## Background
A warehouse operator moves pallets between production, floor places and low racks in three halls. It runs its machines itself and repairs them with its own fitters. It needs a driverless pallet stacker: a battery truck that finds its own way, picks up a pallet, carries it and sets it down in the rack. People walk in the same aisles.

## Goals
- Carry 1,200 kg with the load centre 600 mm from the fork face, at every height.
- Handle pallets of 800 x 1,200 mm (EN 13698-1), entered from the 800 mm end through openings 100 mm high.
- Store on existing rack beams at 1,700 mm. Below them, pallets stand on the floor.
- Travel at 1.5 m/s laden, and make a full laden lift within 12 s.
- Climb short ramps of 4 percent.
- Work 3 hours between charges, and charge without a person.
- Wearing parts must be exchangeable without cutting or welding.

## Constraints
- Existing doorways are 2,100 mm high. Width at most 1,000 mm, length at most 2,000 mm.
- The truck must turn round in an aisle of 2,800 mm.
- Empty mass at most 1,000 kg.
- Supply is 24 V. The charging stations in place press two contacts, one 100 mm above the other and centred 460 mm over the floor, against the truck's right flank, as seen when facing its nose.
- Dry halls, 5 to 40 °C, smooth concrete.
- Safety to ISO 3691-4.
- Volume is 400 trucks a year.
- The maker is an industrial truck builder with its own cutting, forming, machining, welding, painting and assembly. It has regular suppliers for castings, forgings, gears, plastics, springs, hydraulics and electronics.

## Design

## What the load asks
The pallet lies against the fork face, so 1,200 kg acts 600 mm behind it. To clear a 1,700 mm beam, the forks must rise well past 1,800 mm, because they lift the pallet 100 mm above its underside. I set the fork top at 86 mm lowered and 1,930 mm raised, a lift of 1,844 mm. That leaves 1,930 − 100 − 1,700 = 130 mm over the beam.

## Carrying the load inside the wheelbase
**1. Legs under the forks.** A counterbalanced truck loses on length. Even with its front axle right under the fork face, 1,200 kg × 600 mm needs a 1,000 kg truck to have its centre 720 mm ahead of that face. With 1,250 mm forks, the length limit leaves a body of only 750 mm. Legs outside the pallet lose on width: two legs of 126 mm beside an 800 mm pallet make 1,052 mm.

So the legs run inside the forks and enter the pallet with them. The load axle is 1,200 mm from the nose and the load's centre at 1,135 mm, which keeps the load within the wheelbase.

**2. Leg section.** The load wheels carry about 1,300 kg, or 6.4 kN per leg. At the root, 715 mm from the axle, the leg is 126 x 45 mm: 6.4 kN × 715 / 42,500 mm³ = 108 MPa. Each leg therefore grows out of the 45 mm base beam as one plate, with no weld at the root. Its cheeks lap it further out. Four 85 x 65 mm wheels on two rocking bogies share the load, 3.2 kN each.

## Lifting through a 2,100 mm door
**3. Two-stage mast.** On a single mast, the upper carriage roller would reach 455 + 1,844 = 2,299 mm, and the fixed rail with it. A telescopic mast is 1,415 mm closed. Chains double its 922 mm stroke.

**4. Two cylinders outside the rails.** One central cylinder would stand where the rear scanner must look out under the raised forks. Two 35 mm plungers have 1,924 mm² together, so the rated 28 kN needs 146 bar. A check valve holds the load, and each foot has a hose-burst valve. Each LL1044 chain carries about 6.6 kN against 44.5 kN breaking load.

**5. Rails.** The inner rails are I-sections nested in channels. At full lift only 298 mm remain between the two guiding rollers, so each roller carries about 13 kN. The rail sees about 4 kNm, or 57 MPa.

**6. Forks.** Each is an 8 mm bent channel, 182 x 55 mm, with 20 mm heels at the root. Just past the heels, 2.2 kNm on 12,500 mm³ gives 176 MPa, the highest stress in the fork.

## Driving, gripping and turning
**7. Drive wheel left, battery right.** A central drive would leave about 300 mm on either side, and the battery is 378 mm wide over its feet. Beside the drive, the battery also stands right behind the charging contacts. A sprung castor balances the drive wheel. It gives way at about 2.6 kN, so floor steps within its 8 mm of travel can't lift the drive wheel off.

**8. Traction.** An upright 1.5 kW motor turns with the wheel. Spur and bevel stages give 89/21 × 41/7 = 24.8 to 1.

| Case | Needed at the wheel | Available |
|---|---|---|
| Level, laden, 2 % rolling drag | 400 N | 80 Nm / 0.115 m = 700 N rated |
| 4 % ramp, laden | 1,210 N | 2,600 N peak |

**9. Steering.** Turning the wheel at standstill takes about 0.7 × 4.7 kN × 22.5 mm = 74 Nm. A 300 W motor with a 40 to 1 reducer and a 5 to 1 ring gear gives 160 Nm rated. A four-point slewing bearing carries the unit. Steered to 80 degrees, within its ±90, the truck pivots about the middle of its load axle.

## Seeing people and finding the way
**10. Scanners.** Two scanners in the nose corners look through a slot between 53 and 96 mm over the floor. The posts that carry the corner guards end above it. A third looks under the forks once they are raised. The navigation lidar stands on a column, with its top at 1,990 mm.

**11. Stopping.** Two stop buttons open two channels. Each channel drops one contactor and one channel of the drives' safe torque off. The motor brake is applied by springs.

## Making it, 400 a year
- **Chassis, mast, carriage:** mostly laser or plasma cut S355, bent where needed, with outer rails sawn from channel, then welded and painted. This needs no shape-bound tools.
- **Inner rails:** milled from flat bar, roughed on both sides before finishing.
- **Gear case:** sand cast iron with a core through the bearing nose. The walls have 1.5 degrees of draft, and the wheel shaft's seats are turned in one chucking.
- **Gears:** hobbed. The spur wheel and pinions are case-hardened and ground.
- **Motor housing, end shield, case cover:** turned aluminium.
- **Hood:** vacuum formed ABS in three pieces, bonded. An injection mould of this size isn't justified at 400 a year.
- **Bought:** wheels, bearings, bevel set, motors, brake, slewing bearing, power unit, chains, battery, controllers and sensors.

## Cables and hoses
The steered unit's cables have a slack loop. The carriage cable runs over its own sheave beside the chain. The tip sensors' cables lie in 8 x 8 mm grooves near the heels' neutral axis. Hoses bend at a radius of 90 mm.

## Assembly and service
1. Weld and paint chassis, inner mast and carriage.
2. Fit bogies and castor.
3. Build the drive unit on the bench and raise it into the chassis from below.
4. Fit charging contacts, battery and power unit.
5. Lower the inner mast with its carriage into the outer one. Clamp the top rollers, then fit sheaves and cylinders.
6. Fit column and electronics.
7. Close with corner guards, hood and nose band.

Bogie pins are locked by set screws and tapped for a puller. The drive wheel has five screws. The top mast rollers sit on screwed pins, so the inner mast lifts out.

## Check against the brief

| Target | Verdict |
|---|---|
| 1,200 kg at 600 mm | Legs, rails, forks and chains met by calculation for a still load: at most 176 MPa in bending against 335 MPa yield or more, and chains 6.7 times as strong as their load, where ISO 3691-1 asks for 5. Their fatigue, above all at welds, is to be worked out; the other welds and stability at full lift to be tested |
| Pallet, 100 mm openings | Met: fork top 86 mm, rocked load wheels 88 mm; forks 182 mm wide in openings of 227.5 mm |
| Beams at 1,700 mm | Met: 130 mm clear, and the legs enter the pallet on the floor below |
| 1.5 m/s laden | Met nose first, with 1.7 m/s allowed and 400 N × 1.5 m/s = 0.6 kW of the motor's 1.5 kW; missed forks first, with 1.1 m/s |
| Full lift in 12 s | To be tested: 1,844 / 190 = 9.7 s, but 2.66 kW of oil power from a 3.2 kW motor needs 83 % efficiency |
| 4 % ramp | To be tested: short-time work for the motor |
| 3 hours | To be tested: 24 V × 206 Ah = 4.9 kWh, 4 hours at 1.2 kW |
| Unattended charging | Contacts match the station: right flank, centred at 460 mm, 100 mm apart; docking to be tested |
| Wearing parts | Met for wheels, chains, sheaves and seals; missed for the mast rails, which are welded in; pulling the rollers off their welded stubs to be tested |
| Door 2,100 mm | Met: 1,990 mm |
| Width, length | Met: 887 mm over the stop buttons; about 1,790 mm with screw heads |
| Aisle 2,800 mm | Met: nose corner swings at 1,263 mm, so 2,526 mm |
| Mass | Met: 850 kg |
| 24 V | Met: battery, motors and controls are all 24 V |
| 5 to 40 °C | To be tested |
| ISO 3691-4 | Missed behind the lowered forks, where no safety-rated sensor watches for people; the rest to be tested |

Weak spots, open wherever a change, a test or a question is named:
- With the forks above travelling height the truck creeps at 0.3 m/s, because a raised load tips easily. Below that height it also creeps, because the carriage hides the rear scanner. Someone behind the forks could be hit, so a safety-rated sensor must watch the floor there, yet not halt the truck at the pallet it is to pick up; its place and its muting have to be worked out. Forks first, it does 1.1 m/s. Will that do for the buyer, as the truck can turn round and go nose first?
- Rollers press on the unhardened rails with about 790 MPa, so track wear needs an endurance test. So that worn rails can be exchanged, the outer ones must sit in a frame screwed to bulkhead and base beam, its joints to be worked out; the inner ones go with the whole inner mast.
- The drive unit comes out downward, and the truck must be raised by almost 600 mm for it. To keep it off the fitters, four locking stands carry it by pins, 16 mm thick and 10 mm high, in 17 mm holes. The front holes are in the tip stops on the side walls, their middles about 80 mm clear of the drive unit; the rear ones are in the spines of the legs. The empty truck's centre of mass is about 400 mm from the nose, between the two pairs at 300 and 980 mm. Each front stand then carries about 3.6 kN, or 16 MPa in the stop's 4 mm welds.
- The nose band has to come off before the hood.
- At full lift the load grid reaches 2,922 mm. Do the buyer's halls allow that?

Not yet in the model that follows:
- Rear sensor: it holds up the truck's release for safety.
- Screwed mast frame: it holds up release too, since the brief demands it.

design.py (build123d, millimetres) builds the pieces and their assembly, and ends with product, the parts list, where each made piece names the folder of its shop programs. Its other words: bodies: what moves as one, the first standing still; joins: how the copies of a body hold; joints: a tree, each at 0 in the pose drawn; stops: copies that meet at the end of a range; couples: gears, screws, belts and cables; rolls: how it runs on the floor; springs: their two ends; cables: drawn only; order: each copy with the way it comes from, and how far; show: about six seconds of the product at work; along: threaded on before the wire is fixed; carries: the load of its use; yearly: how many are made in a year; spec: the ratings, loads, sizes and flows of such a product; drives: what moves each axis; tools: tool points with their payload. Part 1 of 6:

FILE: design.py
"""Driverless pallet stacker for 1,200 kg: x to the right of the screen, y from the nose to the fork tips, z up from the floor."""

import functools
import math
from bisect import bisect

from build123d import *


# ---- Main sizes
LENGTH, HEIGHT, FORK_FACE, LIFT = 1785, 1990, 535, 1844
STROKE = LIFT // 2
DRIVE_X, DRIVE_Y, LOAD_Y, LEG_X, CASTOR_X = -182.5, 187, 1200, 189, 244
WHEEL_D, WHEEL_W, CASTOR_D, CASTOR_W, LOAD_D, LOAD_W = 230, 90, 140, 54, 85, 65
AXLE_Z, LOAD_Z = WHEEL_D / 2, LOAD_D / 2
PRESS, SEAT, RUN, SLIP = 0.06, 0.01, 0.06, 0.03  # on the shaft: press fit, bearing seat (k5), running clearance, push fit
NIP, KEY_PLAY, LIP_SQUEEZE = 0.02, 0.06, 1.2  # a bearing's housing (N7), a hub's keyway (D10), a rod seal's lip

# ---- Chassis
HALF, WALL_T = 417, 8
INNER = HALF - WALL_T
WALL_BOTTOM, WALL_TOP, WALL_BACK, WALL_HEEL = 96, 1169, 394, (470, 192)
VENT_BACK, VENT_TOP, VENT_PITCH, VENT_W = 303, 1082, 22, 10
VENT_FRONTS = [260, 238, 220, 205, 192, 181, 172, 165, 159, 155, 152]
CRANE_EYE, WALL_STUD, SERVICE_BUTTON = (375, 1125), (375, 724), (254, 205)
HATCH, HATCH_GAP, HATCH_GRIP = [(152, 909), (305, 909), (305, 988), (187, 988)], 1, (228, 18)
HATCH_SCREWS, LEAF_SCREWS = [(y, 898) for y in (153, 203, 253, 303)], [(195, 1000), (295, 1000)]
HATCH_STRIP, HATCH_MAGNET, MAGNET = (891, 920), (188, 924), (20, 6)
PIANO_AT, PIANO_L, PIANO_W, PIANO_T, PIANO_PIN = (245, 989), 118, 16, 1, 2.5
PIANO_R = PIANO_T + 0.55 * 5 / 2  # folded right back, the hatch's leaf lies on the screws' heads
CHARGE_Y, CHARGE_Z, CHARGE_PITCH, CHARGE_SEAT, CONTACT_PITCH = 195, 460, 45, 14, 100
CHARGE_PLATE, CHARGE_GAP = (170, 180), 1  # the plate lies on the steel wall, in a notch of the flank and its tape
CHARGE_SLEEVE = (13, 16, 2)  # outside, flange and its thickness: steel from each screw's head to the wall, which is masked bare there
CONTACT_STUD, CONTACT_HOLE, BUSH_FLANGE, LUG_EYE = 40, 20, (40, 5), (24, 3)  # behind the plate
FLANK_T, FLANK = 2, [(71, 330), (183, 341, 25), (337, 508, 25), (295, 748, 25), (96, 810)]
TAPE_T = 0.5  # of the flank's thickness: an elastic bond, which lets the ABS grow on the steel by 0.2 at each end
RAIL_BACK, BULKHEAD_T, CLEARANCE = 362, 10, 30
BULKHEAD_Y = RAIL_BACK - BULKHEAD_T
DECK_Z, DECK_T, DECK_HALF, DECK_FRONT = 1190, 8, 380, 284
BASE_TOP, BASE_FRONT, BASE_HALF = 75, 485, 395
PLATE_Z, PLATE_T = 358, 25  # the drive plate
PLATE_TOP = PLATE_Z + PLATE_T
HOSE_Y, HOSE_RUN_Y, HOSE_RUN_Z, HOSE_BEND = 305, 336, 625, 90
LOOM_WAYS, REAR_WAY, NOTCH_X = [(-312, 85), (378, 100), (-45, 320)], (0, 97), -115
CASTOR_Y, CASTOR_TRAIL, CASTOR_TOP, CASTOR_BOLTS, CASTOR_SHELF_Z, CASTOR_SHELF_T = 222, 35, 175, (105, 80), 290, 20
CASTOR_SHIMS, SHIM_T = 2, 1  # set the castor level with the drive wheel
# The castor gives way above 2.6 kN, so that the drive wheel keeps the rest of the nose's weight on an uneven floor and a worn tyre
CASTOR_TRAVEL, CASTOR_CARRIER_T, CASTOR_POST_D, CASTOR_SPIGOT, CASTOR_GUIDE_D, CASTOR_GUIDE_TOP, CASTOR_BUSH = 8, 12, 40, 30, 56, 335, (44, 20)
CASTOR_SPRING_D, CASTOR_WIRE, CASTOR_COILS, CASTOR_SPRING_FREE = 82, 10, 5, 148
CASTOR_CARRIER_Z = CASTOR_TOP + CASTOR_SHIMS * SHIM_T
CASTOR_SPRING_Z = CASTOR_CARRIER_Z + CASTOR_CARRIER_T
CASTOR_GUIDE_Z = CASTOR_SPRING_Z + CASTOR_TRAVEL
TIP_STOP_Y, TIP_STOP_Z, TIP_STOP = 285, 25, 30
STAND_HOLE, STAND_Y = 17, 980  # four locking stands, with pins 16 thick and 10 high, carry the raised truck: under the tip stops, and here under the leg spines

# ---- Nose band and corners
BAND_T, BAND_TOP, BAND_R, BAND_END, BAND_SCREW = 5, 326, 29, 68, (52, 270)
BAND_BEVEL = 3  # deep, at 30 degrees to the face; it runs out into the corners' bends
GUARD_X, GUARD_Y, GUARD_TOP, GUARD_R, GAP = 238, 187, 234, 40, 2
GUARD_SEAM_Z, GUARD_SEAM, GUARD_HOLES, STATUS_WINDOW, STATUS_Z = 208, 60, (22, 105), (48, 26), 126
GUARD_SLOT = (10, 108)  # from the guard's ends, and up from the floor
TOE_Z, TOE_T, POST_T, POST_W, POST_X, POST_Y, POST_SCREWS = 28, 25, 8, 57, 220, 217, (113, 203)
# Between the toe guards and the band, skirt and toe posts stand back, so that the two scanners' views meet 23 ahead of the band and run along the flanks
SKIRT_HALF, SKIRT_Y, SKIRT_T, SKIRT_SCREW, SKIRT_SPIGOT, TOE_POST_X, TOE_TAB = 203, 24, 6, (168, 131), 16, 382, 17
SIDE_SKIRT_END, SCANNER_BACK = 265, (49, 130, 40, 3)  # the plate behind a scanner: from its axis, width, height, thickness
SCANNER_AT, SCANNER_Z, SCANNER_HOLES, REAR_SCANNER_Y = (360, 60), 140, [(-34, -28), (34, -28)], 424

# ---- Legs and forks
CHEEK_IN, CHEEK_T, LEG_TOP, LEG_BOTTOM, LEG_END, SPINE_T, SPINE_GAP = 43, 20, 76, 17, 1320, 10, 92
ROOT_END, TONGUE_Y, LAP_NOSE, LAP_TAPER, WELD_ROOM = 620, (710, 900), (720, 44, 61), 100, 20
BOGIE_PITCH, BOGIE_T, BOGIE_HALF, BOGIE_UP, SPACER_T = 45, 8, 105, 17.5, 1.5
# A load wheel's inner rings stand still under their load: they slide onto the axle by hand, and the wheel has end play between the plates
LOAD_AXLE_D, WHEEL_PLAY = 20 - SLIP, 1
BOGIE_IN, AXLE_END = (LOAD_W + WHEEL_PLAY) / 2 + SPACER_T, 16
BOGIE_BUSH, PIN_GROOVE, SPRING_PIN = (20, 23), (7, 2), (4, 32)  # bore and outside; width and depth; diameter and length
BOGIE_SWING = math.degrees(math.asin((LEG_TOP - SPINE_T - LOAD_Z) / math.hypot(BOGIE_HALF, BOGIE_UP)) - math.atan2(BOGIE_UP, BOGIE_HALF))
FORK_W, FORK_H, FORK_TOP, FORK_T, FORK_R = 182, 55, 86, 8, 10  # EN 13698-1 pallet, 100 high openings
FORK_BOTTOM, HEEL_T, HEEL_END, HEEL_TOE, HEEL_FLANGE = FORK_TOP - FORK_H, 20, 752, 785, (22, 6)
TIP_Y, TIP_W, TIP_H, TIP_T, TIP_EYE_Z = 1640, 66, 38, 6, 63
TIP_WAY_W, TIP_WAY_TOP, TIP_CABLE_D, TIP_SLEEVE = 20, 102, 4, (6, 4.4)  # for the tip sensors' cables; their sleeve's width and bore
# Each sleeve lies in a groove along the inner heel's neutral axis, 2 under its face and 10 from the leg; the way through the carriage plate is flush with the groove's floor
HEEL_GROOVE = 8  # wide and deep
TIP_WAY_X, TIP_WAY_BOTTOM = LEG_X - FORK_W / 2 + HEEL_T - HEEL_GROOVE, TIP_EYE_Z - HEEL_GROOVE
TIP_CABLE_X, TIP_CABLE_Z = TIP_WAY_X + TIP_SLEEVE[0] / 2, TIP_WAY_TOP - 12  # in the groove, and over the base beam
TIP_CABLE_RISE, CABLE_BEND = [(FORK_FACE - 8, TIP_EYE_Z), (FORK_FACE - 28, TIP_CABLE_Z)], 3.2  # a cable's bends, in diameters

# ---- Mast
RAIL_WALL, TRACK, RAIL_IN, RAIL_OUT, RAIL_TOP = 15, 78, 303, 341, 1375
OUTER_Y, INNER_Y = RAIL_BACK + RAIL_WALL + TRACK / 2, 435
I_X, I_W, I_WEB, I_FLANGE, I_ROOT, MAST_TOP = 296, 56, 10, 14, 1.5, 1415
I_IN, I_BACK = I_X - I_W // 2, INNER_Y - TRACK // 2 - I_FLANGE
ROLLER_D, ROLLER_W, ROLLER_STAND, HUB_W, PIN_D = 77.5, 22, 1, 16, 25
ROLLER_SHIM = 1.5  # a pack of 0 to 3 behind each roller sets its side play to 0.5 after welding
STUB_SEAT, WEB_ACCESS, ROLLER_WASHER_T, SHEAVE_W, CHAIN_ROOM, OVERTRAVEL = 36, 32, 6.5, 30, 18, 10
SHEAVE_BORE, SHEAVE_STAND, CIRCLIP = 52, 5, (55, 2.15, 2)  # DIN 472: the groove's diameter and width, the ring's thickness
SHEAVE_RING = SHEAVE_STAND + CHAIN_ROOM  # the bearing is as wide as the tread, and lies under it
FOOT_ROLLER_Z, TOP_ROLLER_Z, CARRIAGE_ROLLERS, ROLLER_NOTCH = 115, 1335, (115, 455), 95
TIE, TIE_Z, LOW_TIE_Z, TOP_TIE_Z, TOP_TIE_FRONT, TOP_TIE_BACK, DOUBLER_T = 40, 1251, (175, 235), 1380, 255, 312, 25
LUG_X, LUG_T, SHEAVE_Z, TREAD_D = 226, 20, 1357, 80  # ISO 4347 asks a tread of five pitches
CHAIN_R = TREAD_D // 2 + 7
SHEAVE_Y, CHAIN_X = RAIL_BACK - TIE // 2 + CHAIN_R, LUG_X - SHEAVE_STAND - CHAIN_ROOM // 2
CABLE_X = SHEAVE_W - CHAIN_X
CABLE_Y, CABLE_HOLE = SHEAVE_Y - CHAIN_R, 12  # the carriage's cable rises straight through deck and tie
DECK_WAYS = [(0, 302), (CABLE_X, CABLE_Y), (NOTCH_X, 346), (-290, 346), (290, 346)]
CHAIN_PITCH, LEAF_H, LEAF_T, CHAIN_PIN = 15.875, 13.7, 1.65, 5  # leaf chain ISO 4347 LL1044, 44.5 kN against 6.6 kN of load
ANCHOR_STUD, ANCHOR_NECK, ANCHOR_SLOT = 66, 22, (1.6, 5.1)
CARRIAGE_STUD = 96  # 41 of take-up: more than two pitches, and more than the chain's 3 % of wear
SHEAVE_GUARD_X, SHEAVE_GUARD_SCREWS = 172, [(205, 290), (245, 290)]
RAM_X, RAM_Y, RAM_Z, PLUNGER_D, BARREL_D, BORE_D = 375, 422, 282, 35, 50, 40
FOOT_H, BARREL_L, NECK_R, NECK_H, BLEED_Z, COLLAR_H, STEADY_Z = 55, 928, 29, 55, 14, 20, (630, 1205)
PORT_Z, PORT_FACE, PORT_FACE_D, PORT_THREAD, PORT_SEAL_T, VALVE_L = 32, 21, 30, 16.66, 2, 65  # G3/8 port with its sealing face, ISO 1179-1
NECK_Z = RAM_Z + FOOT_H + BARREL_L
PLUNGER_Z = NECK_Z + 23 - STROKE

# ---- Carriage
CARRIAGE_T, CARRIAGE_HALF, CARRIAGE_BOTTOM, CARRIAGE_TOP, WING_TOP, POST_HALF = 45, 390, 19, 520, 321, 310
CARRIAGE_BACK, CHEEK_X, CHAIN_LUG_Z, WINDOW_Z, SIDE_HOLE_Z = FORK_FACE - CARRIAGE_T, 251, 260, (170, 465), 352
GRID_HALF, GRID_TOP, GRID_T, GRID_SCREWS = 230, 1078, 5, (-170, 0, 170)
# The flap hangs from hinges behind the fork face and slopes out from it; a pallet or a flush load swings it home, flat on the carriage
FLAP_SWING, FLAP_T, FLAP_BOTTOM, FLAP_SHOULDER, FLAP_TOP, FLAP_HALF, FLAP_TONGUE, FLAP_SLOT = 5, 4, 55, 385, 430, 290, 232, (12, 28, 76)
HINGE_X, HINGE_Y, HINGE_Z, HINGE_R, HINGE_T = 190, 520, 415, 12, 10
# Its foot travels 31, and the sensor reports it home over the last 16 of them
FLAP_STUD, FLAP_STUD_L, FLAP_SENSOR, FLAP_SENSOR_D, FLAP_SENSOR_L, FLAP_SENSOR_SUNK = (-72, 135), 85, (72, 255), 18, 56, 1
STUD_WAY = (FLAP_STUD[0], FLAP_STUD[1] - 2)  # the middle of the stud's swing
STUD_HOLE = 17.5  # leaves 3.7 or more round that swing, for the 3 by which the welded hinges may stand high or low
SPRING_D, SPRING_WIRE, SPRING_COILS, SPRING_POCKET, SPRING_FREE, POCKET_LEAD = 25, 1.8, 10, (30, 30), 71, 2

# ---- Drive unit
SPUR_M, PINION_TEETH, WHEEL_TEETH, BEVEL_RATIO = 1.5, 21, 89, 41 / 7
SPUR_A = SPUR_M * (PINION_TEETH + WHEEL_TEETH) / 2
CASE_FACE, CASE_R, CUP_R, COVER_PCD, HUB_PCD, NECK_HALF = 116, 84, 70, 154, 72, 56
CUP_SEAT, CUP_SHIM = (72 - NIP) / 2, 0.5
# The rotor's upper 6204 is pressed onto the shaft's shoulder; its outer ring slides in the end shield (H7) under a wave washer, 3.8 high free, which presses with 150 N
FLOAT_SEAT, BEARING_TOP, WAVE_GAP, WAVE_WASHER = 47.02, 12, 2, (40, 47, 0.5, 4)  # the washer's bore, outside, thickness and waves
FIXED_SEAT = 46.99  # the lower 6204 is tight on both rings, so its seat is a light press (fit M6) and its clearance C3
# Taper roller bearings, ISO 355: bore, outside, overall width, cone's width, cup's width
WHEEL_TAPER, COVER_TAPER, PINION_TAPER = (35, 72, 18.25, 17, 15), (25, 52, 16.25, 15, 13), (20, 42, 15, 15, 12)
# Over the axle: the bevel pinion's shoulder and end; then the spacer between its two bearings, and their sleeve
PINION_SHOULDER, PINION_END, PINION_SPREAD, SLEEVE_D, SLEEVE_SPIGOT = 70, 155, 29, 52, 4
CASE_SEATS = [(25, 2), (31, 2), (31, 10.5), (31.6, 12), (CUP_SEAT, 12)]  # seal with its lead-in (DIN 3760) and taper bearing, as radius and depth
CUP_LEAD, COVER_LEAD, FLANGE_LEAD = (0.6, 1.5), (1, 2), 1  # lead-ins of 22, 27 and 30 degrees, as radius and depth
SPUR_Z, SPUR_H, SPUR_FLOOR, LID_T, SPUR_FACE, SPUR_HUB, GASKET_T, ROTOR_SEAT = 237.5, 46, 18, 20, (14, 34), 27, 0.5, 8
LID_Z = SPUR_Z + SPUR_H + GASKET_T
# The neck joint is metal to metal with anaerobic sealant, placed by the pinion's sleeve and a dowel. Its screws, class 10.9 at 38 kN on hardened washers, stretch over 28
NECK_SCREWS, NECK_DOWEL, NECK_SEAT, NECK_FREE = [(x, y) for x in (64, 102) for y in (-43, 43)], (SPUR_A, -43), (21, 6), 20
LID_SCREWS = [(x, k * y) for x, y in ((-26, 82), (68, 82), (118, 75)) for k in (-1, 1)]
LID_DOWELS, DOWEL_SLOT = [(15, -80), (15, 80)], (9, 8)  # the second stands in a slot of the flange that points at the first, so that their distance may scatter
MOTOR_D, STATOR_D, MOTOR_L, STACK, MOTOR_PCD, BRAKE_PCD, SHIELD_T, BRAKE_H = 150, 125, 200, 120, 138, 104, 18, 45
STATOR_SHRINK, STATOR_PIN_Z, STATOR_GROOVE = 0.09, 60, 4  # the shrink fit lasts to 80 C, and the pin takes the torque
MOTOR_Z = LID_Z + LID_T - 2
STACK_Z, SHIELD_Z = MOTOR_Z + 35, MOTOR_Z + MOTOR_L
BRAKE_Z, PINION_Z = SHIELD_Z + SHIELD_T, LID_Z - 27
TERMINAL_X, TERMINAL_Z, TERMINAL_BOX, PHASE_PITCH, LEAD_WINDOW = 68, SHIELD_Z - 20, (64, 38, 20), 22, (48, 14)
TERMINAL_SCREWS, PHASE_UP = [(-25, -12), (25, -12)], 7
STEER_M, RING_TEETH, STEER_TEETH, RING_W, SLEW_BORE, SLEW_IN_PCD, SLEW_OUT_PCD = 3, 90, 18, 22, 160, 186, 246
STEER_A, RING_Z, STEER_ANGLES = STEER_M * (RING_TEETH + STEER_TEETH) / 2, LID_Z + LID_T, (180, 140)
RING_BORE, STEER_BOLTS, SENSOR_BOLTS = MOTOR_D + 0.6, 70, 76
# One oil room holds both stages, filled to the level plug, where the spur teeth dip
DRAIN_PLUG, LEVEL_PLUG, BREATHER, OIL_WAY, OIL_WAY_D, SPUR_HALF = (58, 0), (92, 30), (147, 0), (SPUR_A, 36), 9, 94
HUB_SEAT_Z, HUB_SCREW_Z, STUB_FLAT = 1, 11.5, 4.5  # the encoder's hub stands on a shoulder of the rotor's stub, and is set on its flat before the housing goes over it
# Pilots centre the brake in the end shield and the encoder's housing in the brake, in H7 bores: each floats 0.03, against the pole ring's 0.5 of air
BRAKE_PILOT, ENCODER_PILOT, PILOT_L, PILOT_LEAD = 40, 28, 3, 0.5

# ---- Supply and controls
BATTERY_AT, BATTERY, BATTERY_BOLTS, BATTERY_PLUG = (185, 195), (330, 240, 300), (354, 160), (141, -45)
CONTACT_POLES, SOCKET_POLES = [(140, 85), (140, 40)], [(65, 40), (65, 75)]  # minus, plus
PUMP_X, PUMP_Y, PUMP_Z, PUMP_BOLTS, PUMP_PORTS = -130, 272, 790, 60, 18
GAUGE_PORT, GAUGE_THREAD, GAUGE_L = (0, -35, -55), 13.16, 55  # G1/4, ISO 1179-2, on the cylinders' side of the check valve
POWER_T, POWER_HALF, POWER_Z, FAN_AT, FAN_BOLTS, SOCKET_AT = 4, 395, (890, 1150), (272, 962), 105, (260, 952)
POWER_Y = BULKHEAD_Y - POWER_T
# x, z, width, height, depth
POWER_UNITS = {"Traction controller": (-250, 1010, 150, 180, 65), "Pump controller": (-80, 1010, 150, 180, 65), "Steering controller": (70, 1030, 110, 130, 45),
               "Main contactor": (172, 1080, 70, 100, 30), "Safety contactor": (248, 1080, 70, 100, 30), "Main fuse": (324, 1080, 36, 90, 30), "Control fuse": (366, 1080, 36, 90, 30),
               "Traction fuse": (172, 950, 36, 90, 30), "Pump fuse": (232, 950, 36, 90, 30), "Steering fuse": (292, 950, 36, 90, 30)}
CONTROL_Y, CONTROL_T, CONTROL_HALF, CONTROL_Z, PILLARS = 150, 5, 300, (688, 897), [(x, z) for x in (-285, 285) for z in (702, 875)]
CONTROL_UNITS = {"Navigation computer": (-175, 792, 200, 130, 60), "Safety controller": (10, 838, 120, 85, 75), "Ethernet switch": (10, 735, 120, 55, 40),
                 "Converter": (150, 850, 110, 55, 40)}
EAR, EAR_T, TERMINAL_PITCH, PILLAR_AF = 8, 6, 60, 17
BOARD_AT, BOARD, BOARD_HOLES, BOARD_STAND = (170, 758), (130, 90), (120, 80), 10
BOARD_PLUGS = {1: (-42, 34), 2: (-42, -34), 3: (-52, 0), 4: (-18, 34), 5: (4, 34), 6: (24, 34), 7: (44, 34), 8: (-10, -34), 9: (14, -34), 10: (38, -34), 11: (4, 14), 12: (34, 14)}
BOARD_Y = CONTROL_Y + CONTROL_T - BOARD_STAND

# ---- Column, head and guard
BEAM_Y, BEAM_T, BEAM_Z, BEAM_BOLTS = 319, 3, (1218, 1322), (-320, -125, 125, 320)
STOP_T, STOP_R, STOP_X, STOP_Y, POST_BACK, POST_FRONT, POST_BOLTS, STAY = 6, 10, 415, 348, 472, 434, (1378, 1578), (461, 1298)
ENCODER_X, ENCODER_AT, ENCODER_BOLTS = -178, 1287, 64
COLUMN_HALF, BAR_T, SKIN, COLUMN_Y, COLUMN_D, CRANK_Z, FOOT_Y, CRANK_R = 97, 20, 2, 185, 40, 1305, 280, 18
BAR_X = COLUMN_HALF - BAR_T // 2
COLUMN_SCREWS = [(COLUMN_Y, 1694), (COLUMN_Y, 1440), (FOOT_Y, TIE_Z)]
HEAD_HALF, HEAD_Y, HEAD_Z, TRAY_T, HEAD_SCREW, TRAY_SCREWS = 219, (20, 228), (1767, 1831), 3, (70, 1799), (196, 214)
HEAD_MID = sum(HEAD_Y) / 2
LIDAR_Y, LIDAR_POSTS, LIDAR_BOLTS, LIDAR_PLATE_T, LIDAR_STAND = 103, 104, 60, 4, 30
LIDAR_Z = HEAD_Z[1] + 2 * LIDAR_PLATE_T + LIDAR_STAND
ANTENNAS, SOUNDER, STUD_PITCH, CURTAIN = [(-157, 80), (157, 80)], (155, 162), 22, (-135, 130)
LAMP_SCREWS, LID_WAY, TRAY_WAY = [(-15, 8), (15, 8)], (0, 200), (-160, 190)
HEAD_END_SCREWS, HEAD_UNDER_SCREWS = (168, 32), [(x, 45) for x in (-190, -60, 60, 190)]  # they close the holes for the side lasers' brackets
SPOT_AT, SPOT_DIP, SPOT_Y, SPOT_Z = (-160, 150, 1697), 12, 212, (1635, 1681)
SCREEN_T, SCREEN_Y, SCREEN_Z, SCREEN_RAIL_Z, SCREEN_SCREW_X, RAIL_SCREWS = 5, 232, (1315, 1633), 1333, 252, (266, 284)

# ---- Hood
HOOD_HALF, HOOD_WALL, HOOD_LIP, LIP_ROOT, BOND = HALF - 0.5, 3.5, 2, 0.7, 0.15
HOOD_LINE = [(12, 150), (36, 955, 300), (137, 1118, 500), (268, 1207, 150), (530, 1219)]
# Distance along the corner line, and the size there
HOOD_CROWN = [(0, 1.5), (180, 3.5), (720, 20), (860, 21), (1040, 10), (1140, 5), (1420, 3)]
HOOD_SKIRT = [(0, 46), (180, 48), (720, 58), (860, 64), (1040, 54), (1140, 47), (1420, 41)]
CENTRE_HALF = [(0, 125), (180, 157), (720, 253), (860, 281), (1090, 328), (1420, 340)]
CENTRE_RISE = [(0, 4), (900, 4), (1140, 1.5), (1420, 1.5)]
HOOD_CORNER, HOOD_TUCK, HOOD_TOP, TONGUE_BOTTOM, CENTRE_TOP = 30, 12, 1208, 217, 1203
HOOD_STATIONS, HOOD_LAP, CENTRE_LAND, CENTRE_BEVEL = 29, 16, 8, 12
PANEL_LEAN, KNOB_X, KNOB_Y, KNOB_Z, BUFFER_H = 30, 360, 297, 1209.7, 7.5
CONSOLE_FOOT, CONSOLE_W, CONSOLE_L, CONSOLE_R, CONSOLE_EDGE, CONSOLE_DEPTH = (0, 951), 360, 302, 28, 8, 75
CONSOLE_FLARE, CONSOLE_DRAFT = 25, 5
WINDOW_W, WINDOW_L, WINDOW_R = 312, 256, 14
FRAME_T, PANEL_T, PANEL = 8, 3, (340, 284)
PANEL_SCREWS = [(x, CONSOLE_L / 2 + s) for x in (-161, 161) for s in (-115, 0, 115)]
DISPLAY_AT, DISPLAY, DISPLAY_BOLTS = (-12, 172), (212, 156), (200, 144)
BUTTON_HOLE = 22.5  # IEC 60947-5-1 mounting hole
KEY_SWITCH, SELECTORS = (-128, 56), [(-92, 56), (124, 112), (124, 232)]
BUTTONS, RESET_BUTTON = [(-56 + 31 * k, 56) for k in range(7)], (124, 172)

# ================================================================ Drawing aids

X, Y, Z = Vector(1, 0, 0), Vector(0, 1, 0), Vector(0, 0, 1)
ADD, CUT, KEEP = Mode.ADD, Mode.SUBTRACT, Mode.INTERSECT
piece = functools.cache


def sin(degrees):
    return math.sin(math.radians(degrees))


def cos(degrees):
    return math.cos(math.radians(degrees))


def tan(degrees):
    return math.tan(math.radians(degrees))


def contour(points, closed=True):
    """Lines through (u, v) corners; a third number rounds that corner."""
    corners, runs = [Vector(p[0], p[1]) for p in points], []
    for k, (here, point) in enumerate(zip(corners, points)):
        if len(point) < 3 or not point[2]:
            runs.append([here])
            continue
        a, b = (corners[k - 1] - here).normalized(), (corners[(k + 1) % len(corners)] - here).normalized()
        half, r = a.get_angle(b) / 2, point[2]
        runs.append([here + a * r / tan(half), here + (a + b).normalized() * (r / sin(half) - r), here + b * r / tan(half)])
    edges = []
    for k, run in enumerate(runs):
        if len(run) == 3:
            edges.append(Edge.make_three_point_arc(*run))
        following = runs[(k + 1) % len(runs)][0]
        if (closed or k < len(runs) - 1) and (following - run[-1]).length > 1e-6:
            edges.append(Edge.make_line(run[-1], following))
    return Wire(edges)


class Outline(BaseSketchObject):
    """A polygon whose corners may be rounded."""

    def __init__(self, *points, mode=ADD):
        turning = sum(a[0] * b[1] - b[0] * a[1] for a, b in zip(points, points[1:] + points[:1]))
        super().__init__(Face(contour(points if turning > 0 else points[::-1])), mode=mode)


def span(u0, u1, v0, v1, r=0):
    """The corners of a rectangle between two pairs of limits."""
    return [(u0, v0, r), (u1, v0, r), (u1, v1, r), (u0, v1, r)]


def both(half):
    """The corners of one half, and their mirror image in the second axis."""
    return [*half, *[(-p[0], *p[1:]) for p in half[::-1]]]


def blend(table, s):
    """A smooth reading between the rows (s, value) of a table."""
    k = min(max(bisect([row[0] for row in table], s) - 1, 0), len(table) - 2)
    rates = [(b[1] - a[1]) / (b[0] - a[0]) for a, b in zip(table, table[1:])]
    slopes = [rates[0], *(2 * p * q / (p + q) if p * q > 0 else 0 for p, q in zip(rates, rates[1:])), rates[-1]]
    (s0, a), (s1, b) = table[k], table[k + 1]
    t, h = (s - s0) / (s1 - s0), s1 - s0
    return (1 + 2 * t) * (1 - t) ** 2 * a + t * (1 - t) ** 2 * h * slopes[k] + t * t * (3 - 2 * t) * b + t * t * (t - 1) * h * slopes[k + 1]


def bore(d, mouths, way, depth):
    """Holes of diameter d from each mouth, along a direction."""
    add([Solid.make_cylinder(d / 2, depth, Plane(Vector(mouth), z_dir=way)) for mouth in mouths], mode=CUT)


def turn(*profile, mode=ADD):
    """Revolves (radius, height) corners about Z."""
    revolve(Plane.XZ * Face(contour(profile)), Axis.Z, mode=mode)


def block(x0, x1, y0, y1, z0, z1, r=0, mode=ADD):
    """A block between limits, its upright edges rounded by r."""
    extrude(Face(contour(span(x0, x1, y0, y1, r))).moved(Location((0, 0, z0))), z1 - z0, dir=Z, mode=mode)


def boss(d, feet, way, height):
    add([Solid.make_cylinder(d / 2, height, Plane(Vector(foot), z_dir=way)) for foot in feet])


def countersink(thread, mouths, way, depth):
    """Clearance holes for ISO 10642 heads, flush with each mouth."""
    head, hole = 2.24 * thread + 0.2, CLEAR[thread]
    bore(hole, mouths, way, depth)
    add([Solid.make_cone(head / 2, hole / 2, (head - hole) / 2, Plane(Vector(mouth), z_dir=way)) for mouth in mouths], mode=CUT)


def holes(d, centres):
    with Locations(*centres):
        Circle(d / 2, mode=CUT)


def at(centres, z):
    return [(x, y, z) for x, y in centres]


def ring(pcd, count, start=0, centre=(0, 0)):
    return [(centre[0] + pcd / 2 * cos(start + 360 * k / count), centre[1] + pcd / 2 * sin(start + 360 * k / count)) for k in range(count)]


def grid(u, v, centre=(0, 0)):
    """The corners of a rectangular hole pattern; a side of 0 gives a pair."""
    return sorted({(centre[0] + i * u / 2, centre[1] + j * v / 2) for i in (-1, 1) for j in (-1, 1)})


def sides(x, y):
    return [(-x, y), (x, y)]


class Strip(BaseSketchObject):
    """The section of a bent sheet along its middle line, t thick with inside radius r."""

    def __init__(self, *points, t, r):
        ways = [(Vector(b) - Vector(a)).normalized() for a, b in zip(points, points[1:])]
        faces = {1: [], -1: []}
        for point, before, after in zip(points, [ways[0], *ways], [*ways, ways[-1]]):
            left, bend = Z.cross(before + after) / (1 + before.dot(after)), before.cross(after).Z
            for side, corners in faces.items():
                corner = Vector(point) + left * side * t / 2
                corners.append((corner.X, corner.Y, 0 if abs(bend) < 1e-9 else r + t * (bend * side < 0)))
        super().__init__(Face(contour(faces[-1] + faces[1][::-1])))


class Teeth(BaseSketchObject):
    """Involute teeth of 20 degrees with their root fillets, the first on +X."""

    def __init__(self, module, count):
        pitch = module * count / 2
        base, tip, root, involute = pitch * cos(20), pitch + module, pitch - 1.25 * module, lambda a: math.tan(a) - a
        half = lambda r: math.degrees((math.pi - BACKLASH * 2) / 2 / count + involute(math.radians(20)) - involute(math.acos(min(base / r, 1))))
        fillet = (0.42 if count < 30 else 0.32) * module
        low = root + fillet
        flank = [(root, half(low) + math.degrees(0.73 * fillet / root)), *((r, half(r)) for r in (low + (tip - low) * k / 4 for k in range(5)))]
        polar, edges = lambda r, a: Vector(r * cos(a), r * sin(a)), []
        for a in (360 * k / count for k in range(count)):
            edges += [Edge.make_spline([polar(r, a - h) for r, h in flank]), Edge.make_three_point_arc(*(polar(tip, a + k * flank[-1][1]) for k in (-1, 0, 1))),
                      Edge.make_spline([polar(r, a + h) for r, h in flank[::-1]]), Edge.make_line(polar(root, a + flank[0][1]), polar(root, a + 360 / count - flank[0][1]))]
        super().__init__(Face(Wire(edges)))


def hub_keyway(d, z0, z1):
    """DIN 6885 keyway (D10) in a bore of diameter d, toward +X."""
    width, _, _, hub = KEYS[d]
    block(0, d / 2 + hub, -(width + KEY_PLAY) / 2, (width + KEY_PLAY) / 2, z0, z1, mode=CUT)


def shaft_keyway(d, z, length):
    """DIN 6885 form A keyway in a shaft of diameter d, toward +X."""
    width, _, depth, _ = KEYS[d]
    extrude(Plane.YZ.offset(d / 2 - depth) * Face(contour(span(-width / 2, width / 2, z - length / 2, z + length / 2, width / 2))), depth + 1, dir=X, mode=CUT)


def mirrored(part, about=Plane.YZ):
    with BuildPart() as other:
        add(mirror(part, about, mode=Mode.PRIVATE))
    return other.part


# ================================================================ Standard parts

BACKLASH = 0.06  # in modules, off each gear's tooth
CLEAR = {3: 3.4, 4: 4.5, 5: 5.5, 6: 6.6, 8: 9, 10: 11, 12: 13.5}
CLINCH_HOLE = 6.4  # for a self-clinching nut M5
PITCH = {3: 0.5, 4: 0.7, 5: 0.8, 6: 1, 8: 1.25, 10: 1.5, 12: 1.75}
KEYS = {14: (5, 5, 3, 2.3), 15: (5, 5, 3, 2.3), 20: (6, 6, 3.5, 2.8), 28: (8, 7, 4, 3.3)}  # width, height, depth in shaft, depth in hub
CAP_HEADS = {3: (5.5, 2.5), 4: (7, 3), 5: (8.5, 4), 6: (10, 5), 8: (13, 6), 10: (16, 8), 12: (18, 10)}
BUTTON_HEADS = {4: (7.6, 2.5), 5: (9.5, 3), 6: (10.5, 4), 8: (14, 5), 10: (17.5, 6)}


@piece
def make_screw(standard):
    kind, size = standard.split()
    d, length = (int(v) for v in size[1:].split("x"))
    tip = [(0, -length), (0.4 * d, -length), (d / 2, 0.1 * d - length)]
    with BuildPart() as part:
        if kind == "ISO4762":
            (head, key), top = CAP_HEADS[d], d
            turn(*tip, (d / 2, 0), (head / 2, 0), (head / 2, 0.9 * d), (head / 2 - 0.1 * d, d), (0, d))
        elif kind == "ISO7380":
            (head, key), top = BUTTON_HEADS[d], 0.55 * d
            turn(*tip, (d / 2, 0), (head / 2, 0), (head / 2, 0.1 * d), (0.4 * head, 0.36 * d), (0.37 * d, top), (0, top))
        elif kind == "ISO4026":
            key, top = d / 2, 0
            turn(*tip, (d / 2, 0), (0, 0))
        else:
            key, top = BUTTON_HEADS.get(d, (0, 8))[1], 0
            turn(*tip, (d / 2, -0.62 * d), (1.12 * d, 0), (0, 0))
        with BuildSketch(Plane.XY.offset(top)):
            RegularPolygon(key / 2, 6, major_radius=False)
        extrude(amount=-0.4 * d, mode=CUT)
    return part.part


@piece
def make_nut(d, flats, height):
    with BuildPart() as part:
        with BuildSketch():
            RegularPolygon(flats / 2, 6, major_radius=False)
            Circle(d / 2, mode=CUT)
        extrude(amount=height)
    return part.part


@piece
def make_ring(inside, outside, z0, z1):
    """A washer, seal, or one ring of a bearing."""
    with BuildPart() as part:
        turn(*span(inside / 2, outside / 2, z0, z1))
    return part.part


@piece
def make_clinch_nut():
    with BuildPart() as part:
        turn((2.5, -0.9), (CLINCH_HOLE / 2, -0.9), (CLINCH_HOLE / 2, 0), (4.35, 0), (4.35, 2), (2.5, 2))
    return part.part


@piece
def make_o_ring(inside, cord):
    with BuildPart() as part:
        Torus((inside + cord) / 2, cord / 2)
    return part.part


@piece
def make_dowel(d, length):
    with BuildPart() as part:
        turn((0, 0), (0.4 * d, 0), (d / 2, 0.1 * d), (d / 2, length - 0.1 * d), (0.4 * d, length), (0, length))
    return part.part


@piece
def make_key(d, z, length):
    width, height, depth, _ = KEYS[d]
    with BuildPart() as part:
        with BuildSketch(Plane.YZ.offset(d / 2 - depth)), Locations((0, z)):
            SlotOverall(length, width, rotation=90)
        extrude(amount=height)
    return part.part


# ================================================================ Hood

PANEL_FRAME = Plane((0, *CONSOLE_FOOT), x_dir=X, z_dir=(0, -cos(PANEL_LEAN), sin(PANEL_LEAN)))
CORNER_X = HOOD_HALF - HOOD_LIP - 1 - HOOD_CORNER


@functools.cache
def hood_stations(count=HOOD_STATIONS):
    """Even steps up the hood's corner line: the distance along it, and a plane whose second axis points out of the hood."""
    line, stations = contour(HOOD_LINE, closed=False), []
    for k in range(count):
        at, way = line.position_at(k / (count - 1)), line.tangent_at(k / (count - 1))
        stations.append((line.length * k / (count - 1), Plane((0, at.X, at.Y), x_dir=X, z_dir=(0, -way.X, -way.Y))))
    return stations


def crown_radius(s):
    crown = blend(HOOD_CROWN, s)
    return (CORNER_X ** 2 + crown ** 2) / (2 * crown)


def crown_point(s, x, lift):
    """The point over x that stands lift above the shoulders' outer face."""
    radius = crown_radius(s)
    return Vector(x, blend(HOOD_CROWN, s) - radius + math.sqrt((radius + lift) ** 2 - x * x))


def shoulder_curve(s, depth):
    """Crown, corner and skirt of the right shoulder, depth under its outer face."""
    radius, r = crown_radius(s), HOOD_CORNER - depth
    slope = math.degrees(math.asin(CORNER_X / (radius - HOOD_CORNER)))
    centre = crown_point(s, CORNER_X, -HOOD_CORNER)
    corner = [centre + Vector(sin(a), cos(a)) * r for a in (slope, 45, 90)]
    rim = Vector(HOOD_HALF - HOOD_LIP - depth, HOOD_WALL - depth - blend(HOOD_SKIRT, s))
    return [Edge.make_three_point_arc(crown_point(s, 40, -depth), crown_point(s, 200, -depth), corner[0]),
            Edge.make_three_point_arc(*corner), Edge.make_line(corner[2], rim)]


def centre_curve(s, depth, beyond):
    """Land, bevel and crown of the centre cover, depth under its outer face, running on beyond its edges."""
    half, rise, lift = blend(CENTRE_HALF, s), blend(CENTRE_RISE, s), BOND + HOOD_WALL - depth
    shift = depth * tan(math.degrees(math.atan(rise / CENTRE_BEVEL)) / 2)
    foot, top = half - CENTRE_LAND - shift, half - CENTRE_LAND - CENTRE_BEVEL - shift
    land = lambda k: [crown_point(s, k * x, lift) for x in (foot, (foot + half + beyond) / 2, half + beyond)]
    crown = [crown_point(s, x, lift + rise) for x in (-top, 0, top)]
    return [Edge.make_three_point_arc(*land(-1)[::-1]), Edge.make_line(land(-1)[0], crown[0]), Edge.make_three_point_arc(*crown),
            Edge.make_line(crown[2], land(1)[0]), Edge.make_three_point_arc(*land(1))]


def closed_by(edges, corners):
    points = [edges[-1] @ 1, *corners, edges[0] @ 0]
    return Wire([*edges, *(Edge.make_line(a, b) for a, b in zip(points, points[1:]))])


def hood_loft(section):
    return Solid.make_loft([PANEL_FRAME.to_local_coords(plane.from_local_coords(section(s))) for s, plane in hood_stations()])


def shoulder_wall(s):
    outer, inner = shoulder_curve(s, 0), shoulder_curve(s, HOOD_WALL)
    foot = outer[-1] @ 1
    lip = [outer[-1] @ 0, foot + Y * LIP_ROOT, foot + X * LIP_ROOT, Vector(HOOD_HALF, foot.Y), Vector(HOOD_HALF, (inner[-1] @ 1).Y), inner[-1] @ 1]
    return Wire([*outer[:-1], *(Edge.make_line(a, b) for a, b in zip(lip, lip[1:])), *inner[::-1], Edge.make_line(inner[0] @ 0, outer[0] @ 0)])


def hood_point(s, x, lift):
    line = contour(HOOD_LINE, closed=False)
    at, way = line.position_at(s / line.length), line.tangent_at(s / line.length)
    return Plane((0, at.X, at.Y), x_dir=X, z_dir=(0, -way.X, -way.Y)).from_local_coords(crown_point(s, x, lift))


def seen(point, r=0):
    """A point of the truck as a corner of an outline drawn along the covers' pull."""
    local = PANEL_FRAME.to_local_coords(Vector(point))
    return local.X, local.Y, r


def hood_height(z, x=0):
    """How far up the corner line the hood reaches the height z."""
    low, high = 0, hood_stations()[-1][0]
    for _ in range(16):
        low, high = ((low + high) / 2, high) if hood_point((low + high) / 2, x, 0).Z < z else (low, (low + high) / 2)
    return low


def v_edge(inset, first, last, corner):
    """The right edge of the centre cover between two distances, inset from its rim."""
    rows = [(first, 0), (720, 900), (860, 900), (last, corner)]
    return [seen(hood_point(s, blend(CENTRE_HALF, s) - inset, 0), r) for s, r in rows]


@functools.cache
def shoulder_trim():
    edge = v_edge(HOOD_LAP, hood_height(BAND_TOP - HOOD_TUCK), hood_height(CENTRE_TOP - 22), 25)
    bottom, back = edge[0][1], seen((0, WALL_BACK, WALL_TOP + 2))[1]
    return [*edge, (COLUMN_HALF + 3, edge[-1][1]), (COLUMN_HALF + 3, back), (HALF + 10, back), (HALF + 10, bottom)]


@piece
def make_right_shoulder():
    with BuildPart() as part:
        add(hood_loft(shoulder_wall))
        with BuildSketch(Plane.XY.offset(20)):
            Outline(*shoulder_trim())
        extrude(amount=-500, mode=KEEP)
        bore(9, [PANEL_FRAME.to_local_coords(Vector(KNOB_X, KNOB_Y, HOOD_TOP + 10))], Vector(0, -cos(PANEL_LEAN), -sin(PANEL_LEAN)), 30)
    return part.part


@piece
def make_left_shoulder():
    return mirrored(make_right_shoulder())


def console(depth):
    """The raised frame round the control panel, depth under its outer face."""
    def level(down):
        flare = down * tan(CONSOLE_FLARE) - depth / cos(CONSOLE_FLARE)
        draft = down * tan(CONSOLE_DRAFT) - depth / cos(CONSOLE_DRAFT)
        return contour(span(-CONSOLE_W / 2 - flare, CONSOLE_W / 2 + flare, -flare, CONSOLE_L + draft, CONSOLE_R + flare)).moved(Location((0, 0, -down)))
    solid = Solid.make_loft([level(CONSOLE_DEPTH + depth), level(depth)], ruled=True)
    return solid.fillet(CONSOLE_EDGE - depth, solid.faces().sort_by(Axis.Z)[-1].edges())


@functools.cache
def centre_body(depth, beyond):
    def section(s):
        edges = centre_curve(s, depth, beyond)
        return closed_by(edges, [Vector((edges[-1] @ 1).X, -110 - 2 * depth), Vector((edges[0] @ 0).X, -110 - 2 * depth)])
    return hood_loft(section).fuse(console(depth))


@functools.cache
def centre_trim():
    edge = v_edge(0, hood_height(TONGUE_BOTTOM), hood_height(CENTRE_TOP - 6), 35)
    return both([(*edge[0][:2], 25), *edge[1:]])


@piece
def make_centre_cover():
    with BuildPart() as part:
        add(centre_body(0, 20))
        add(centre_body(HOOD_WALL, 45), mode=CUT)
        with BuildSketch(Plane.XY.offset(20)):
            Outline(*centre_trim())
            with Locations((0, CONSOLE_L / 2)):
                RectangleRounded(WINDOW_W, WINDOW_L, WINDOW_R, mode=CUT)
        extrude(amount=-500, mode=KEEP)
    return part.part


@piece
def make_panel_frame():
    with BuildPart() as part:
        with BuildSketch():
            with Locations((0, CONSOLE_L / 2)):
                RectangleRounded(*PANEL, 24)
                RectangleRounded(WINDOW_W - 8, WINDOW_L - 8, WINDOW_R - 4, mode=CUT)
            holes(4, PANEL_SCREWS)
        extrude(amount=FRAME_T)
    return part.part


@piece
def make_control_panel():
    with BuildPart() as part:
        with BuildSketch():
            with Locations((0, CONSOLE_L / 2)):
                RectangleRounded(*PANEL, 24)
            with Locations(DISPLAY_AT):
                RectangleRounded(DISPLAY[0] - 26, DISPLAY[1] - 26, 3, mode=CUT)
            holes(BUTTON_HOLE, [KEY_SWITCH, *SELECTORS, *BUTTONS, RESET_BUTTON])
            holes(CLEAR[4], PANEL_SCREWS + grid(*DISPLAY_BOLTS, DISPLAY_AT))
        extrude(amount=PANEL_T)
    return part.part


@piece
def make_display():
    with BuildPart() as part:
        block(-DISPLAY[0] / 2, DISPLAY[0] / 2, -DISPLAY[1] / 2, DISPLAY[1] / 2, 0, 7, r=4)
        block(-92, 92, -64, 64, -36, 0, r=4)
        bore(4, at(grid(*DISPLAY_BOLTS), 0), Z, 6)
    return part.part


@piece
def make_display_glass():
    with BuildPart() as part:
        block(3 - DISPLAY[0] / 2, DISPLAY[0] / 2 - 3, 3 - DISPLAY[1] / 2, DISPLAY[1] / 2 - 3, 7, 8, r=2)
    return part.part


def switch_barrel():
    turn((0, -38), (10, -38), (10, -16), (11, -16), (11, 0), (0, 0))


@piece
def make_push_button():
    with BuildPart() as part:
        switch_barrel()
        turn((0, 0), (13.5, 0), (13.5, 4), (11, 6), (9.5, 6), (9.5, 5), (0, 5.5))
    return part.part


@piece
def make_selector():
    with BuildPart() as part:
        switch_barrel()
        turn((0, 0), (16, 0), (16, 9), (13, 13), (0, 13))
        block(-3.5, 3.5, -14, 14, 9, 27, r=3)
    return part.part


@piece
def make_hood_knob():
    with BuildPart() as part:
        turn((0, -20), (4, -20), (4, 0), (16, 0), (16, 6, 3), (0, 8))
    return part.part


# ================================================================ Chassis
# Flat plates are drawn in their own plane: (y, z) for those that stand along the truck, (x, z) across it, (x, y) where they lie.


def wall_outline():
    """The side wall's edge follows the hood's rim, a seam away from it."""
    rim = [plane.from_local_coords(Vector(0, -blend(HOOD_SKIRT, s) - 1.5)) for s, plane in hood_stations(57)]
    rim = [(p.Y, p.Z) for p in rim if BAND_TOP < p.Z and p.Y < WALL_BACK - 12]
    with BuildLine(mode=Mode.PRIVATE) as edge:
        Spline((rim[0][0] - 1, BAND_TOP - 45), *rim, (WALL_BACK, WALL_TOP))
        add(contour([(WALL_BACK, WALL_TOP), (WALL_BACK, WALL_HEEL[1] + 4, 48), WALL_HEEL, (WALL_HEEL[0], WALL_BOTTOM), (GUARD_Y + GAP, WALL_BOTTOM),
                     (GUARD_Y + GAP, GUARD_TOP + GAP), (BAND_SCREW[0] - 14, GUARD_TOP + GAP), (BAND_SCREW[0] - 14, BAND_TOP - 45), (rim[0][0] - 1, BAND_TOP - 45)], closed=False))
    return Face(Wire(edge.edges()))

def side_wall(vents, extra):
    with BuildPart() as part:
        with BuildSketch():
            add(wall_outline())
            for k in vents:
                with Locations(((VENT_FRONTS[k] + VENT_BACK) / 2, VENT_TOP - k * VENT_PITCH)):
                    SlotOverall(VENT_BACK - VENT_FRONTS[k], VENT_W, mode=CUT)
            with Locations(CRANE_EYE):
                SlotOverall(42, 22, rotation=90, mode=CUT)
            holes(8, [BAND_SCREW])
            holes(6, [WALL_STUD])
            holes(CLEAR[8], [(POST_Y, z) for z in POST_SCREWS])
            extra()
        extrude(amount=WALL_T, dir=Z)
    return part.part


@piece
def make_left_wall():
    return side_wall(range(len(VENT_FRONTS)), lambda: None)


def charge_screws():
    return [(CHARGE_Y + k * CHARGE_PITCH, CHARGE_Z) for k in (-1, 0, 1)]


@piece
def make_right_wall():
    def openings():
        Outline(*[(*corner, 4) for corner in HATCH], mode=CUT)
        holes(CLEAR[5], HATCH_SCREWS)
        holes(5, LEAF_SCREWS)
        holes(8, charge_screws())
        holes(CONTACT_HOLE, grid(0, CONTACT_PITCH, (CHARGE_Y, CHARGE_Z)))
        holes(BUTTON_HOLE, [SERVICE_BUTTON])
    return side_wall((0, 1, 2, 3, 9, 10), openings)


@piece
def make_socket_hatch():
    (y, r), bottom = HATCH_GRIP, HATCH[0][1]
    with BuildPart() as part:  # flush in the wall; a finger in its notch pulls it off the magnet
        with BuildSketch():
            Outline(*[(*corner, 4) for corner in HATCH])
            offset(amount=-HATCH_GAP)
            holes(2 * r, [(y, bottom)])
        extrude(amount=SKIN)
    return part.part


@piece
def make_hatch_strip():
    front, back, (bottom, top), (y, z) = HATCH_SCREWS[0][0] - 8, HATCH_SCREWS[-1][0] + 8, HATCH_STRIP, HATCH_MAGNET
    with BuildPart() as part:  # the sill inside the wall, which carries the catch
        with BuildSketch():
            Outline((front, bottom, 3), (back, bottom, 3), (back, top, 3), (y + 14, top, 3), (y + 14, z + 12, 8), (y - 14, z + 12, 8), (y - 14, top, 3), (front + 6, top, 3))
            holes(5, HATCH_SCREWS)
            holes(3, [HATCH_MAGNET])
        extrude(amount=TRAY_T)
    return part.part


@piece
def make_hatch_magnet():
    with BuildPart() as part:
        turn((0, -5), (1.5, -5), (1.5, 0), (MAGNET[0] / 2, 0), (MAGNET[0] / 2, MAGNET[1]), (0, MAGNET[1]))
    return part.part


def piano_leaf(up):
    """A leaf with every other one of the five knuckles, drawn along its pin."""
    step = PIANO_L / 5
    with BuildPart() as part:  # the leaves lie outside the wall
        block(-PIANO_R, PIANO_T - PIANO_R, *sorted((0, up * PIANO_W)), -PIANO_L / 2, PIANO_L / 2)
        boss(2 * PIANO_R, [(0, 0, -PIANO_L / 2)], Z, PIANO_L)
        for k in (-1, 1) if up > 0 else (-2, 0, 2):
            block(-PIANO_W, PIANO_W, -PIANO_R - 0.3, PIANO_R + 0.3, (k - 0.5) * step - 0.02, (k + 0.5) * step + 0.02, mode=CUT)
    return part.part


@piece
def make_wall_leaf():
    with BuildPart() as part:
        add(piano_leaf(1))
        boss(PIANO_PIN - RUN, [(0, 0, -PIANO_L / 2)], Z, PIANO_L)
        bore(CLEAR[5], [(-PIANO_R, z - PIANO_AT[1], PIANO_AT[0] - y) for y, z in LEAF_SCREWS], X, PIANO_T)
    return part.part


@piece
def make_hatch_leaf():
    with BuildPart() as part:
        add(piano_leaf(-1))
        bore(PIANO_PIN, [(0, 0, -PIANO_L / 2)], Z, PIANO_L)
    return part.part


def notched_flank():
    """The flank's corners, with the notch for the charging plate in its slanted lower edge."""
    (y0, z0, _), (y1, z1, _) = FLANK[1:3]
    (front, low), (_, high), (back, _), _ = grid(*(size + 2 * CHARGE_GAP for size in CHARGE_PLATE), (CHARGE_Y, CHARGE_Z))
    slope = (z1 - z0) / (y1 - y0)
    notch = [(y0 + (low - z0) / slope, low), (front, low), (front, high), (back, high), (back, z0 + (back - y0) * slope)]
    return [*FLANK[:2], *((*corner, 2) for corner in notch), *FLANK[2:]]


def flank(corners, t):
    with BuildPart() as part:
        with BuildSketch():
            Outline(*corners)
        extrude(amount=t)
    return part.part


@piece
def make_left_flank():
    return flank(FLANK, FLANK_T - TAPE_T)


@piece
def make_right_flank():
    return flank(notched_flank(), FLANK_T - TAPE_T)


@piece
def make_flank_tape():
    return flank(FLANK, TAPE_T)  # double-sided acrylic foam tape


@piece
def make_notched_tape():
    return flank(notched_flank(), TAPE_T)  # the same tape under the right flank


@piece
def make_charging_plate():
    (width, height), (sleeve, flange, t) = CHARGE_PLATE, CHARGE_SLEEVE
    with BuildPart() as part:
        with BuildSketch(Plane.XZ):
            Outline(*both([(width / 2, 0), (width / 2, 6), (68, 22)]))
        extrude(amount=height / 2, both=True)
        bore(sleeve, [(k * CHARGE_PITCH, 0, 0) for k in (-1, 0, 1)], Z, 30)
        bore(flange, [(k * CHARGE_PITCH, 0, CHARGE_SEAT - t) for k in (-1, 0, 1)], Z, 20)
        bore(32, [(0, 0, CHARGE_SEAT + 3)], Z, 20)
        bore(12, at(grid(0, CONTACT_PITCH), 0), Z, 30)
    return part.part


@piece
def make_charger_sleeve():
    (sleeve, flange, t), r = CHARGE_SLEEVE, CLEAR[8] / 2
    with BuildPart() as part:  # takes the screw's preload past the plastic, and holds the plate down by its flange
        turn((r, 0), (sleeve / 2, 0), (sleeve / 2, CHARGE_SEAT - t), (flange / 2, CHARGE_SEAT - t), (flange / 2, CHARGE_SEAT), (r, CHARGE_SEAT))
    return part.part


@piece
def make_charging_contact():
    half = CHARGE_PLATE[0] / 2
    with BuildPart() as part:
        with BuildSketch(Plane.XZ):
            Outline((-half, 6), (-68, 22), (68, 22), (half, 6), (half, 8.7), (68.8, 24), (-68.8, 24), (-half, 8.7))
        extrude(amount=24, both=True)
        boss(12, [(0, 0, 22)], -Z, 22 + CONTACT_STUD)
    return part.part


@piece
def make_contact_bush():
    r, length, (flange, t) = CONTACT_HOLE / 2 - 0.15, WALL_T - 0.3, BUSH_FLANGE
    with BuildPart() as part:  # keeps stud, nuts and lug off the wall; it ends inside the hole, so that the stud clamps the wall between flange and plate
        turn((6.25, -length), (r - 0.5, -length), (r, 0.5 - length), (r, 0), (flange / 2, 0), (flange / 2, t - 0.5), (flange / 2 - 0.5, t), (6.25, t))
    return part.part


def unit_screws(units):
    """Two screws in opposite ears of each unit, as (x, z)."""
    return [(x + k * (w / 2 - EAR), z + k * (h / 2 + EAR)) for x, z, w, h, _ in units.values() for k in (-1, 1)]


@piece
def make_bulkhead():
    with BuildPart() as part:
        with BuildSketch():
            Outline(*both([(INNER, CLEARANCE), (INNER, WALL_TOP - 10), (DECK_HALF, WALL_TOP - 10), (DECK_HALF, DECK_Z)]))
            holes(36, sides(RAM_X, RAM_Z + PORT_Z))
            holes(24, [REAR_WAY])
            holes(CLEAR[10], grid(0, PUMP_BOLTS, (PUMP_X, PUMP_Z)))
            holes(CLEAR[8], PILLARS)
            holes(6, unit_screws(POWER_UNITS))
        extrude(amount=BULKHEAD_T)
    return part.part


@piece
def make_top_deck():
    with BuildPart() as part:
        with BuildSketch():
            Outline(*both([(DECK_HALF, RAIL_BACK), (DECK_HALF, DECK_FRONT, 5), (COLUMN_HALF, DECK_FRONT), (COLUMN_HALF, FOOT_Y - 18, 5)]))
            holes(8, sides(KNOB_X, KNOB_Y))
            holes(CLEAR[10], sides(BAR_X, FOOT_Y + COLUMN_D / 2))
            with Locations(DECK_WAYS[0]):
                SlotOverall(110, 28, mode=CUT)
            holes(CABLE_HOLE, DECK_WAYS[1:])
        extrude(amount=DECK_T)
    return part.part


def steer_spot(angle):
    return DRIVE_X + STEER_A * cos(angle), DRIVE_Y + STEER_A * sin(angle)


def steering_bolts():
    return grid(STEER_BOLTS, STEER_BOLTS, steer_spot(STEER_ANGLES[0])) + grid(SENSOR_BOLTS, 0, steer_spot(STEER_ANGLES[1]))


@piece
def make_drive_plate():
    with BuildPart() as part:
        with BuildSketch():
            Outline(*both([(INNER, BULKHEAD_Y), (INNER, 76), (INNER - 44, 32)]))
            holes(MOTOR_D + 16, [(DRIVE_X, DRIVE_Y)])
            holes(CLEAR[10], ring(SLEW_OUT_PCD, 6, 30, (DRIVE_X, DRIVE_Y)))
            holes(40.4, [steer_spot(a) for a in STEER_ANGLES])
            holes(8, steering_bolts())
            holes(10, grid(*BATTERY_BOLTS, BATTERY_AT))
            holes(32, [*sides(RAM_X, HOSE_Y), (CASTOR_X, CASTOR_Y)])  # for the hoses with their nuts, and the castor's stop screw
            holes(24, LOOM_WAYS)
        extrude(amount=PLATE_T)
    return part.part


def rear_scanner_screws():
    return [(x, REAR_SCANNER_Y + y) for x, y in SCANNER_HOLES]
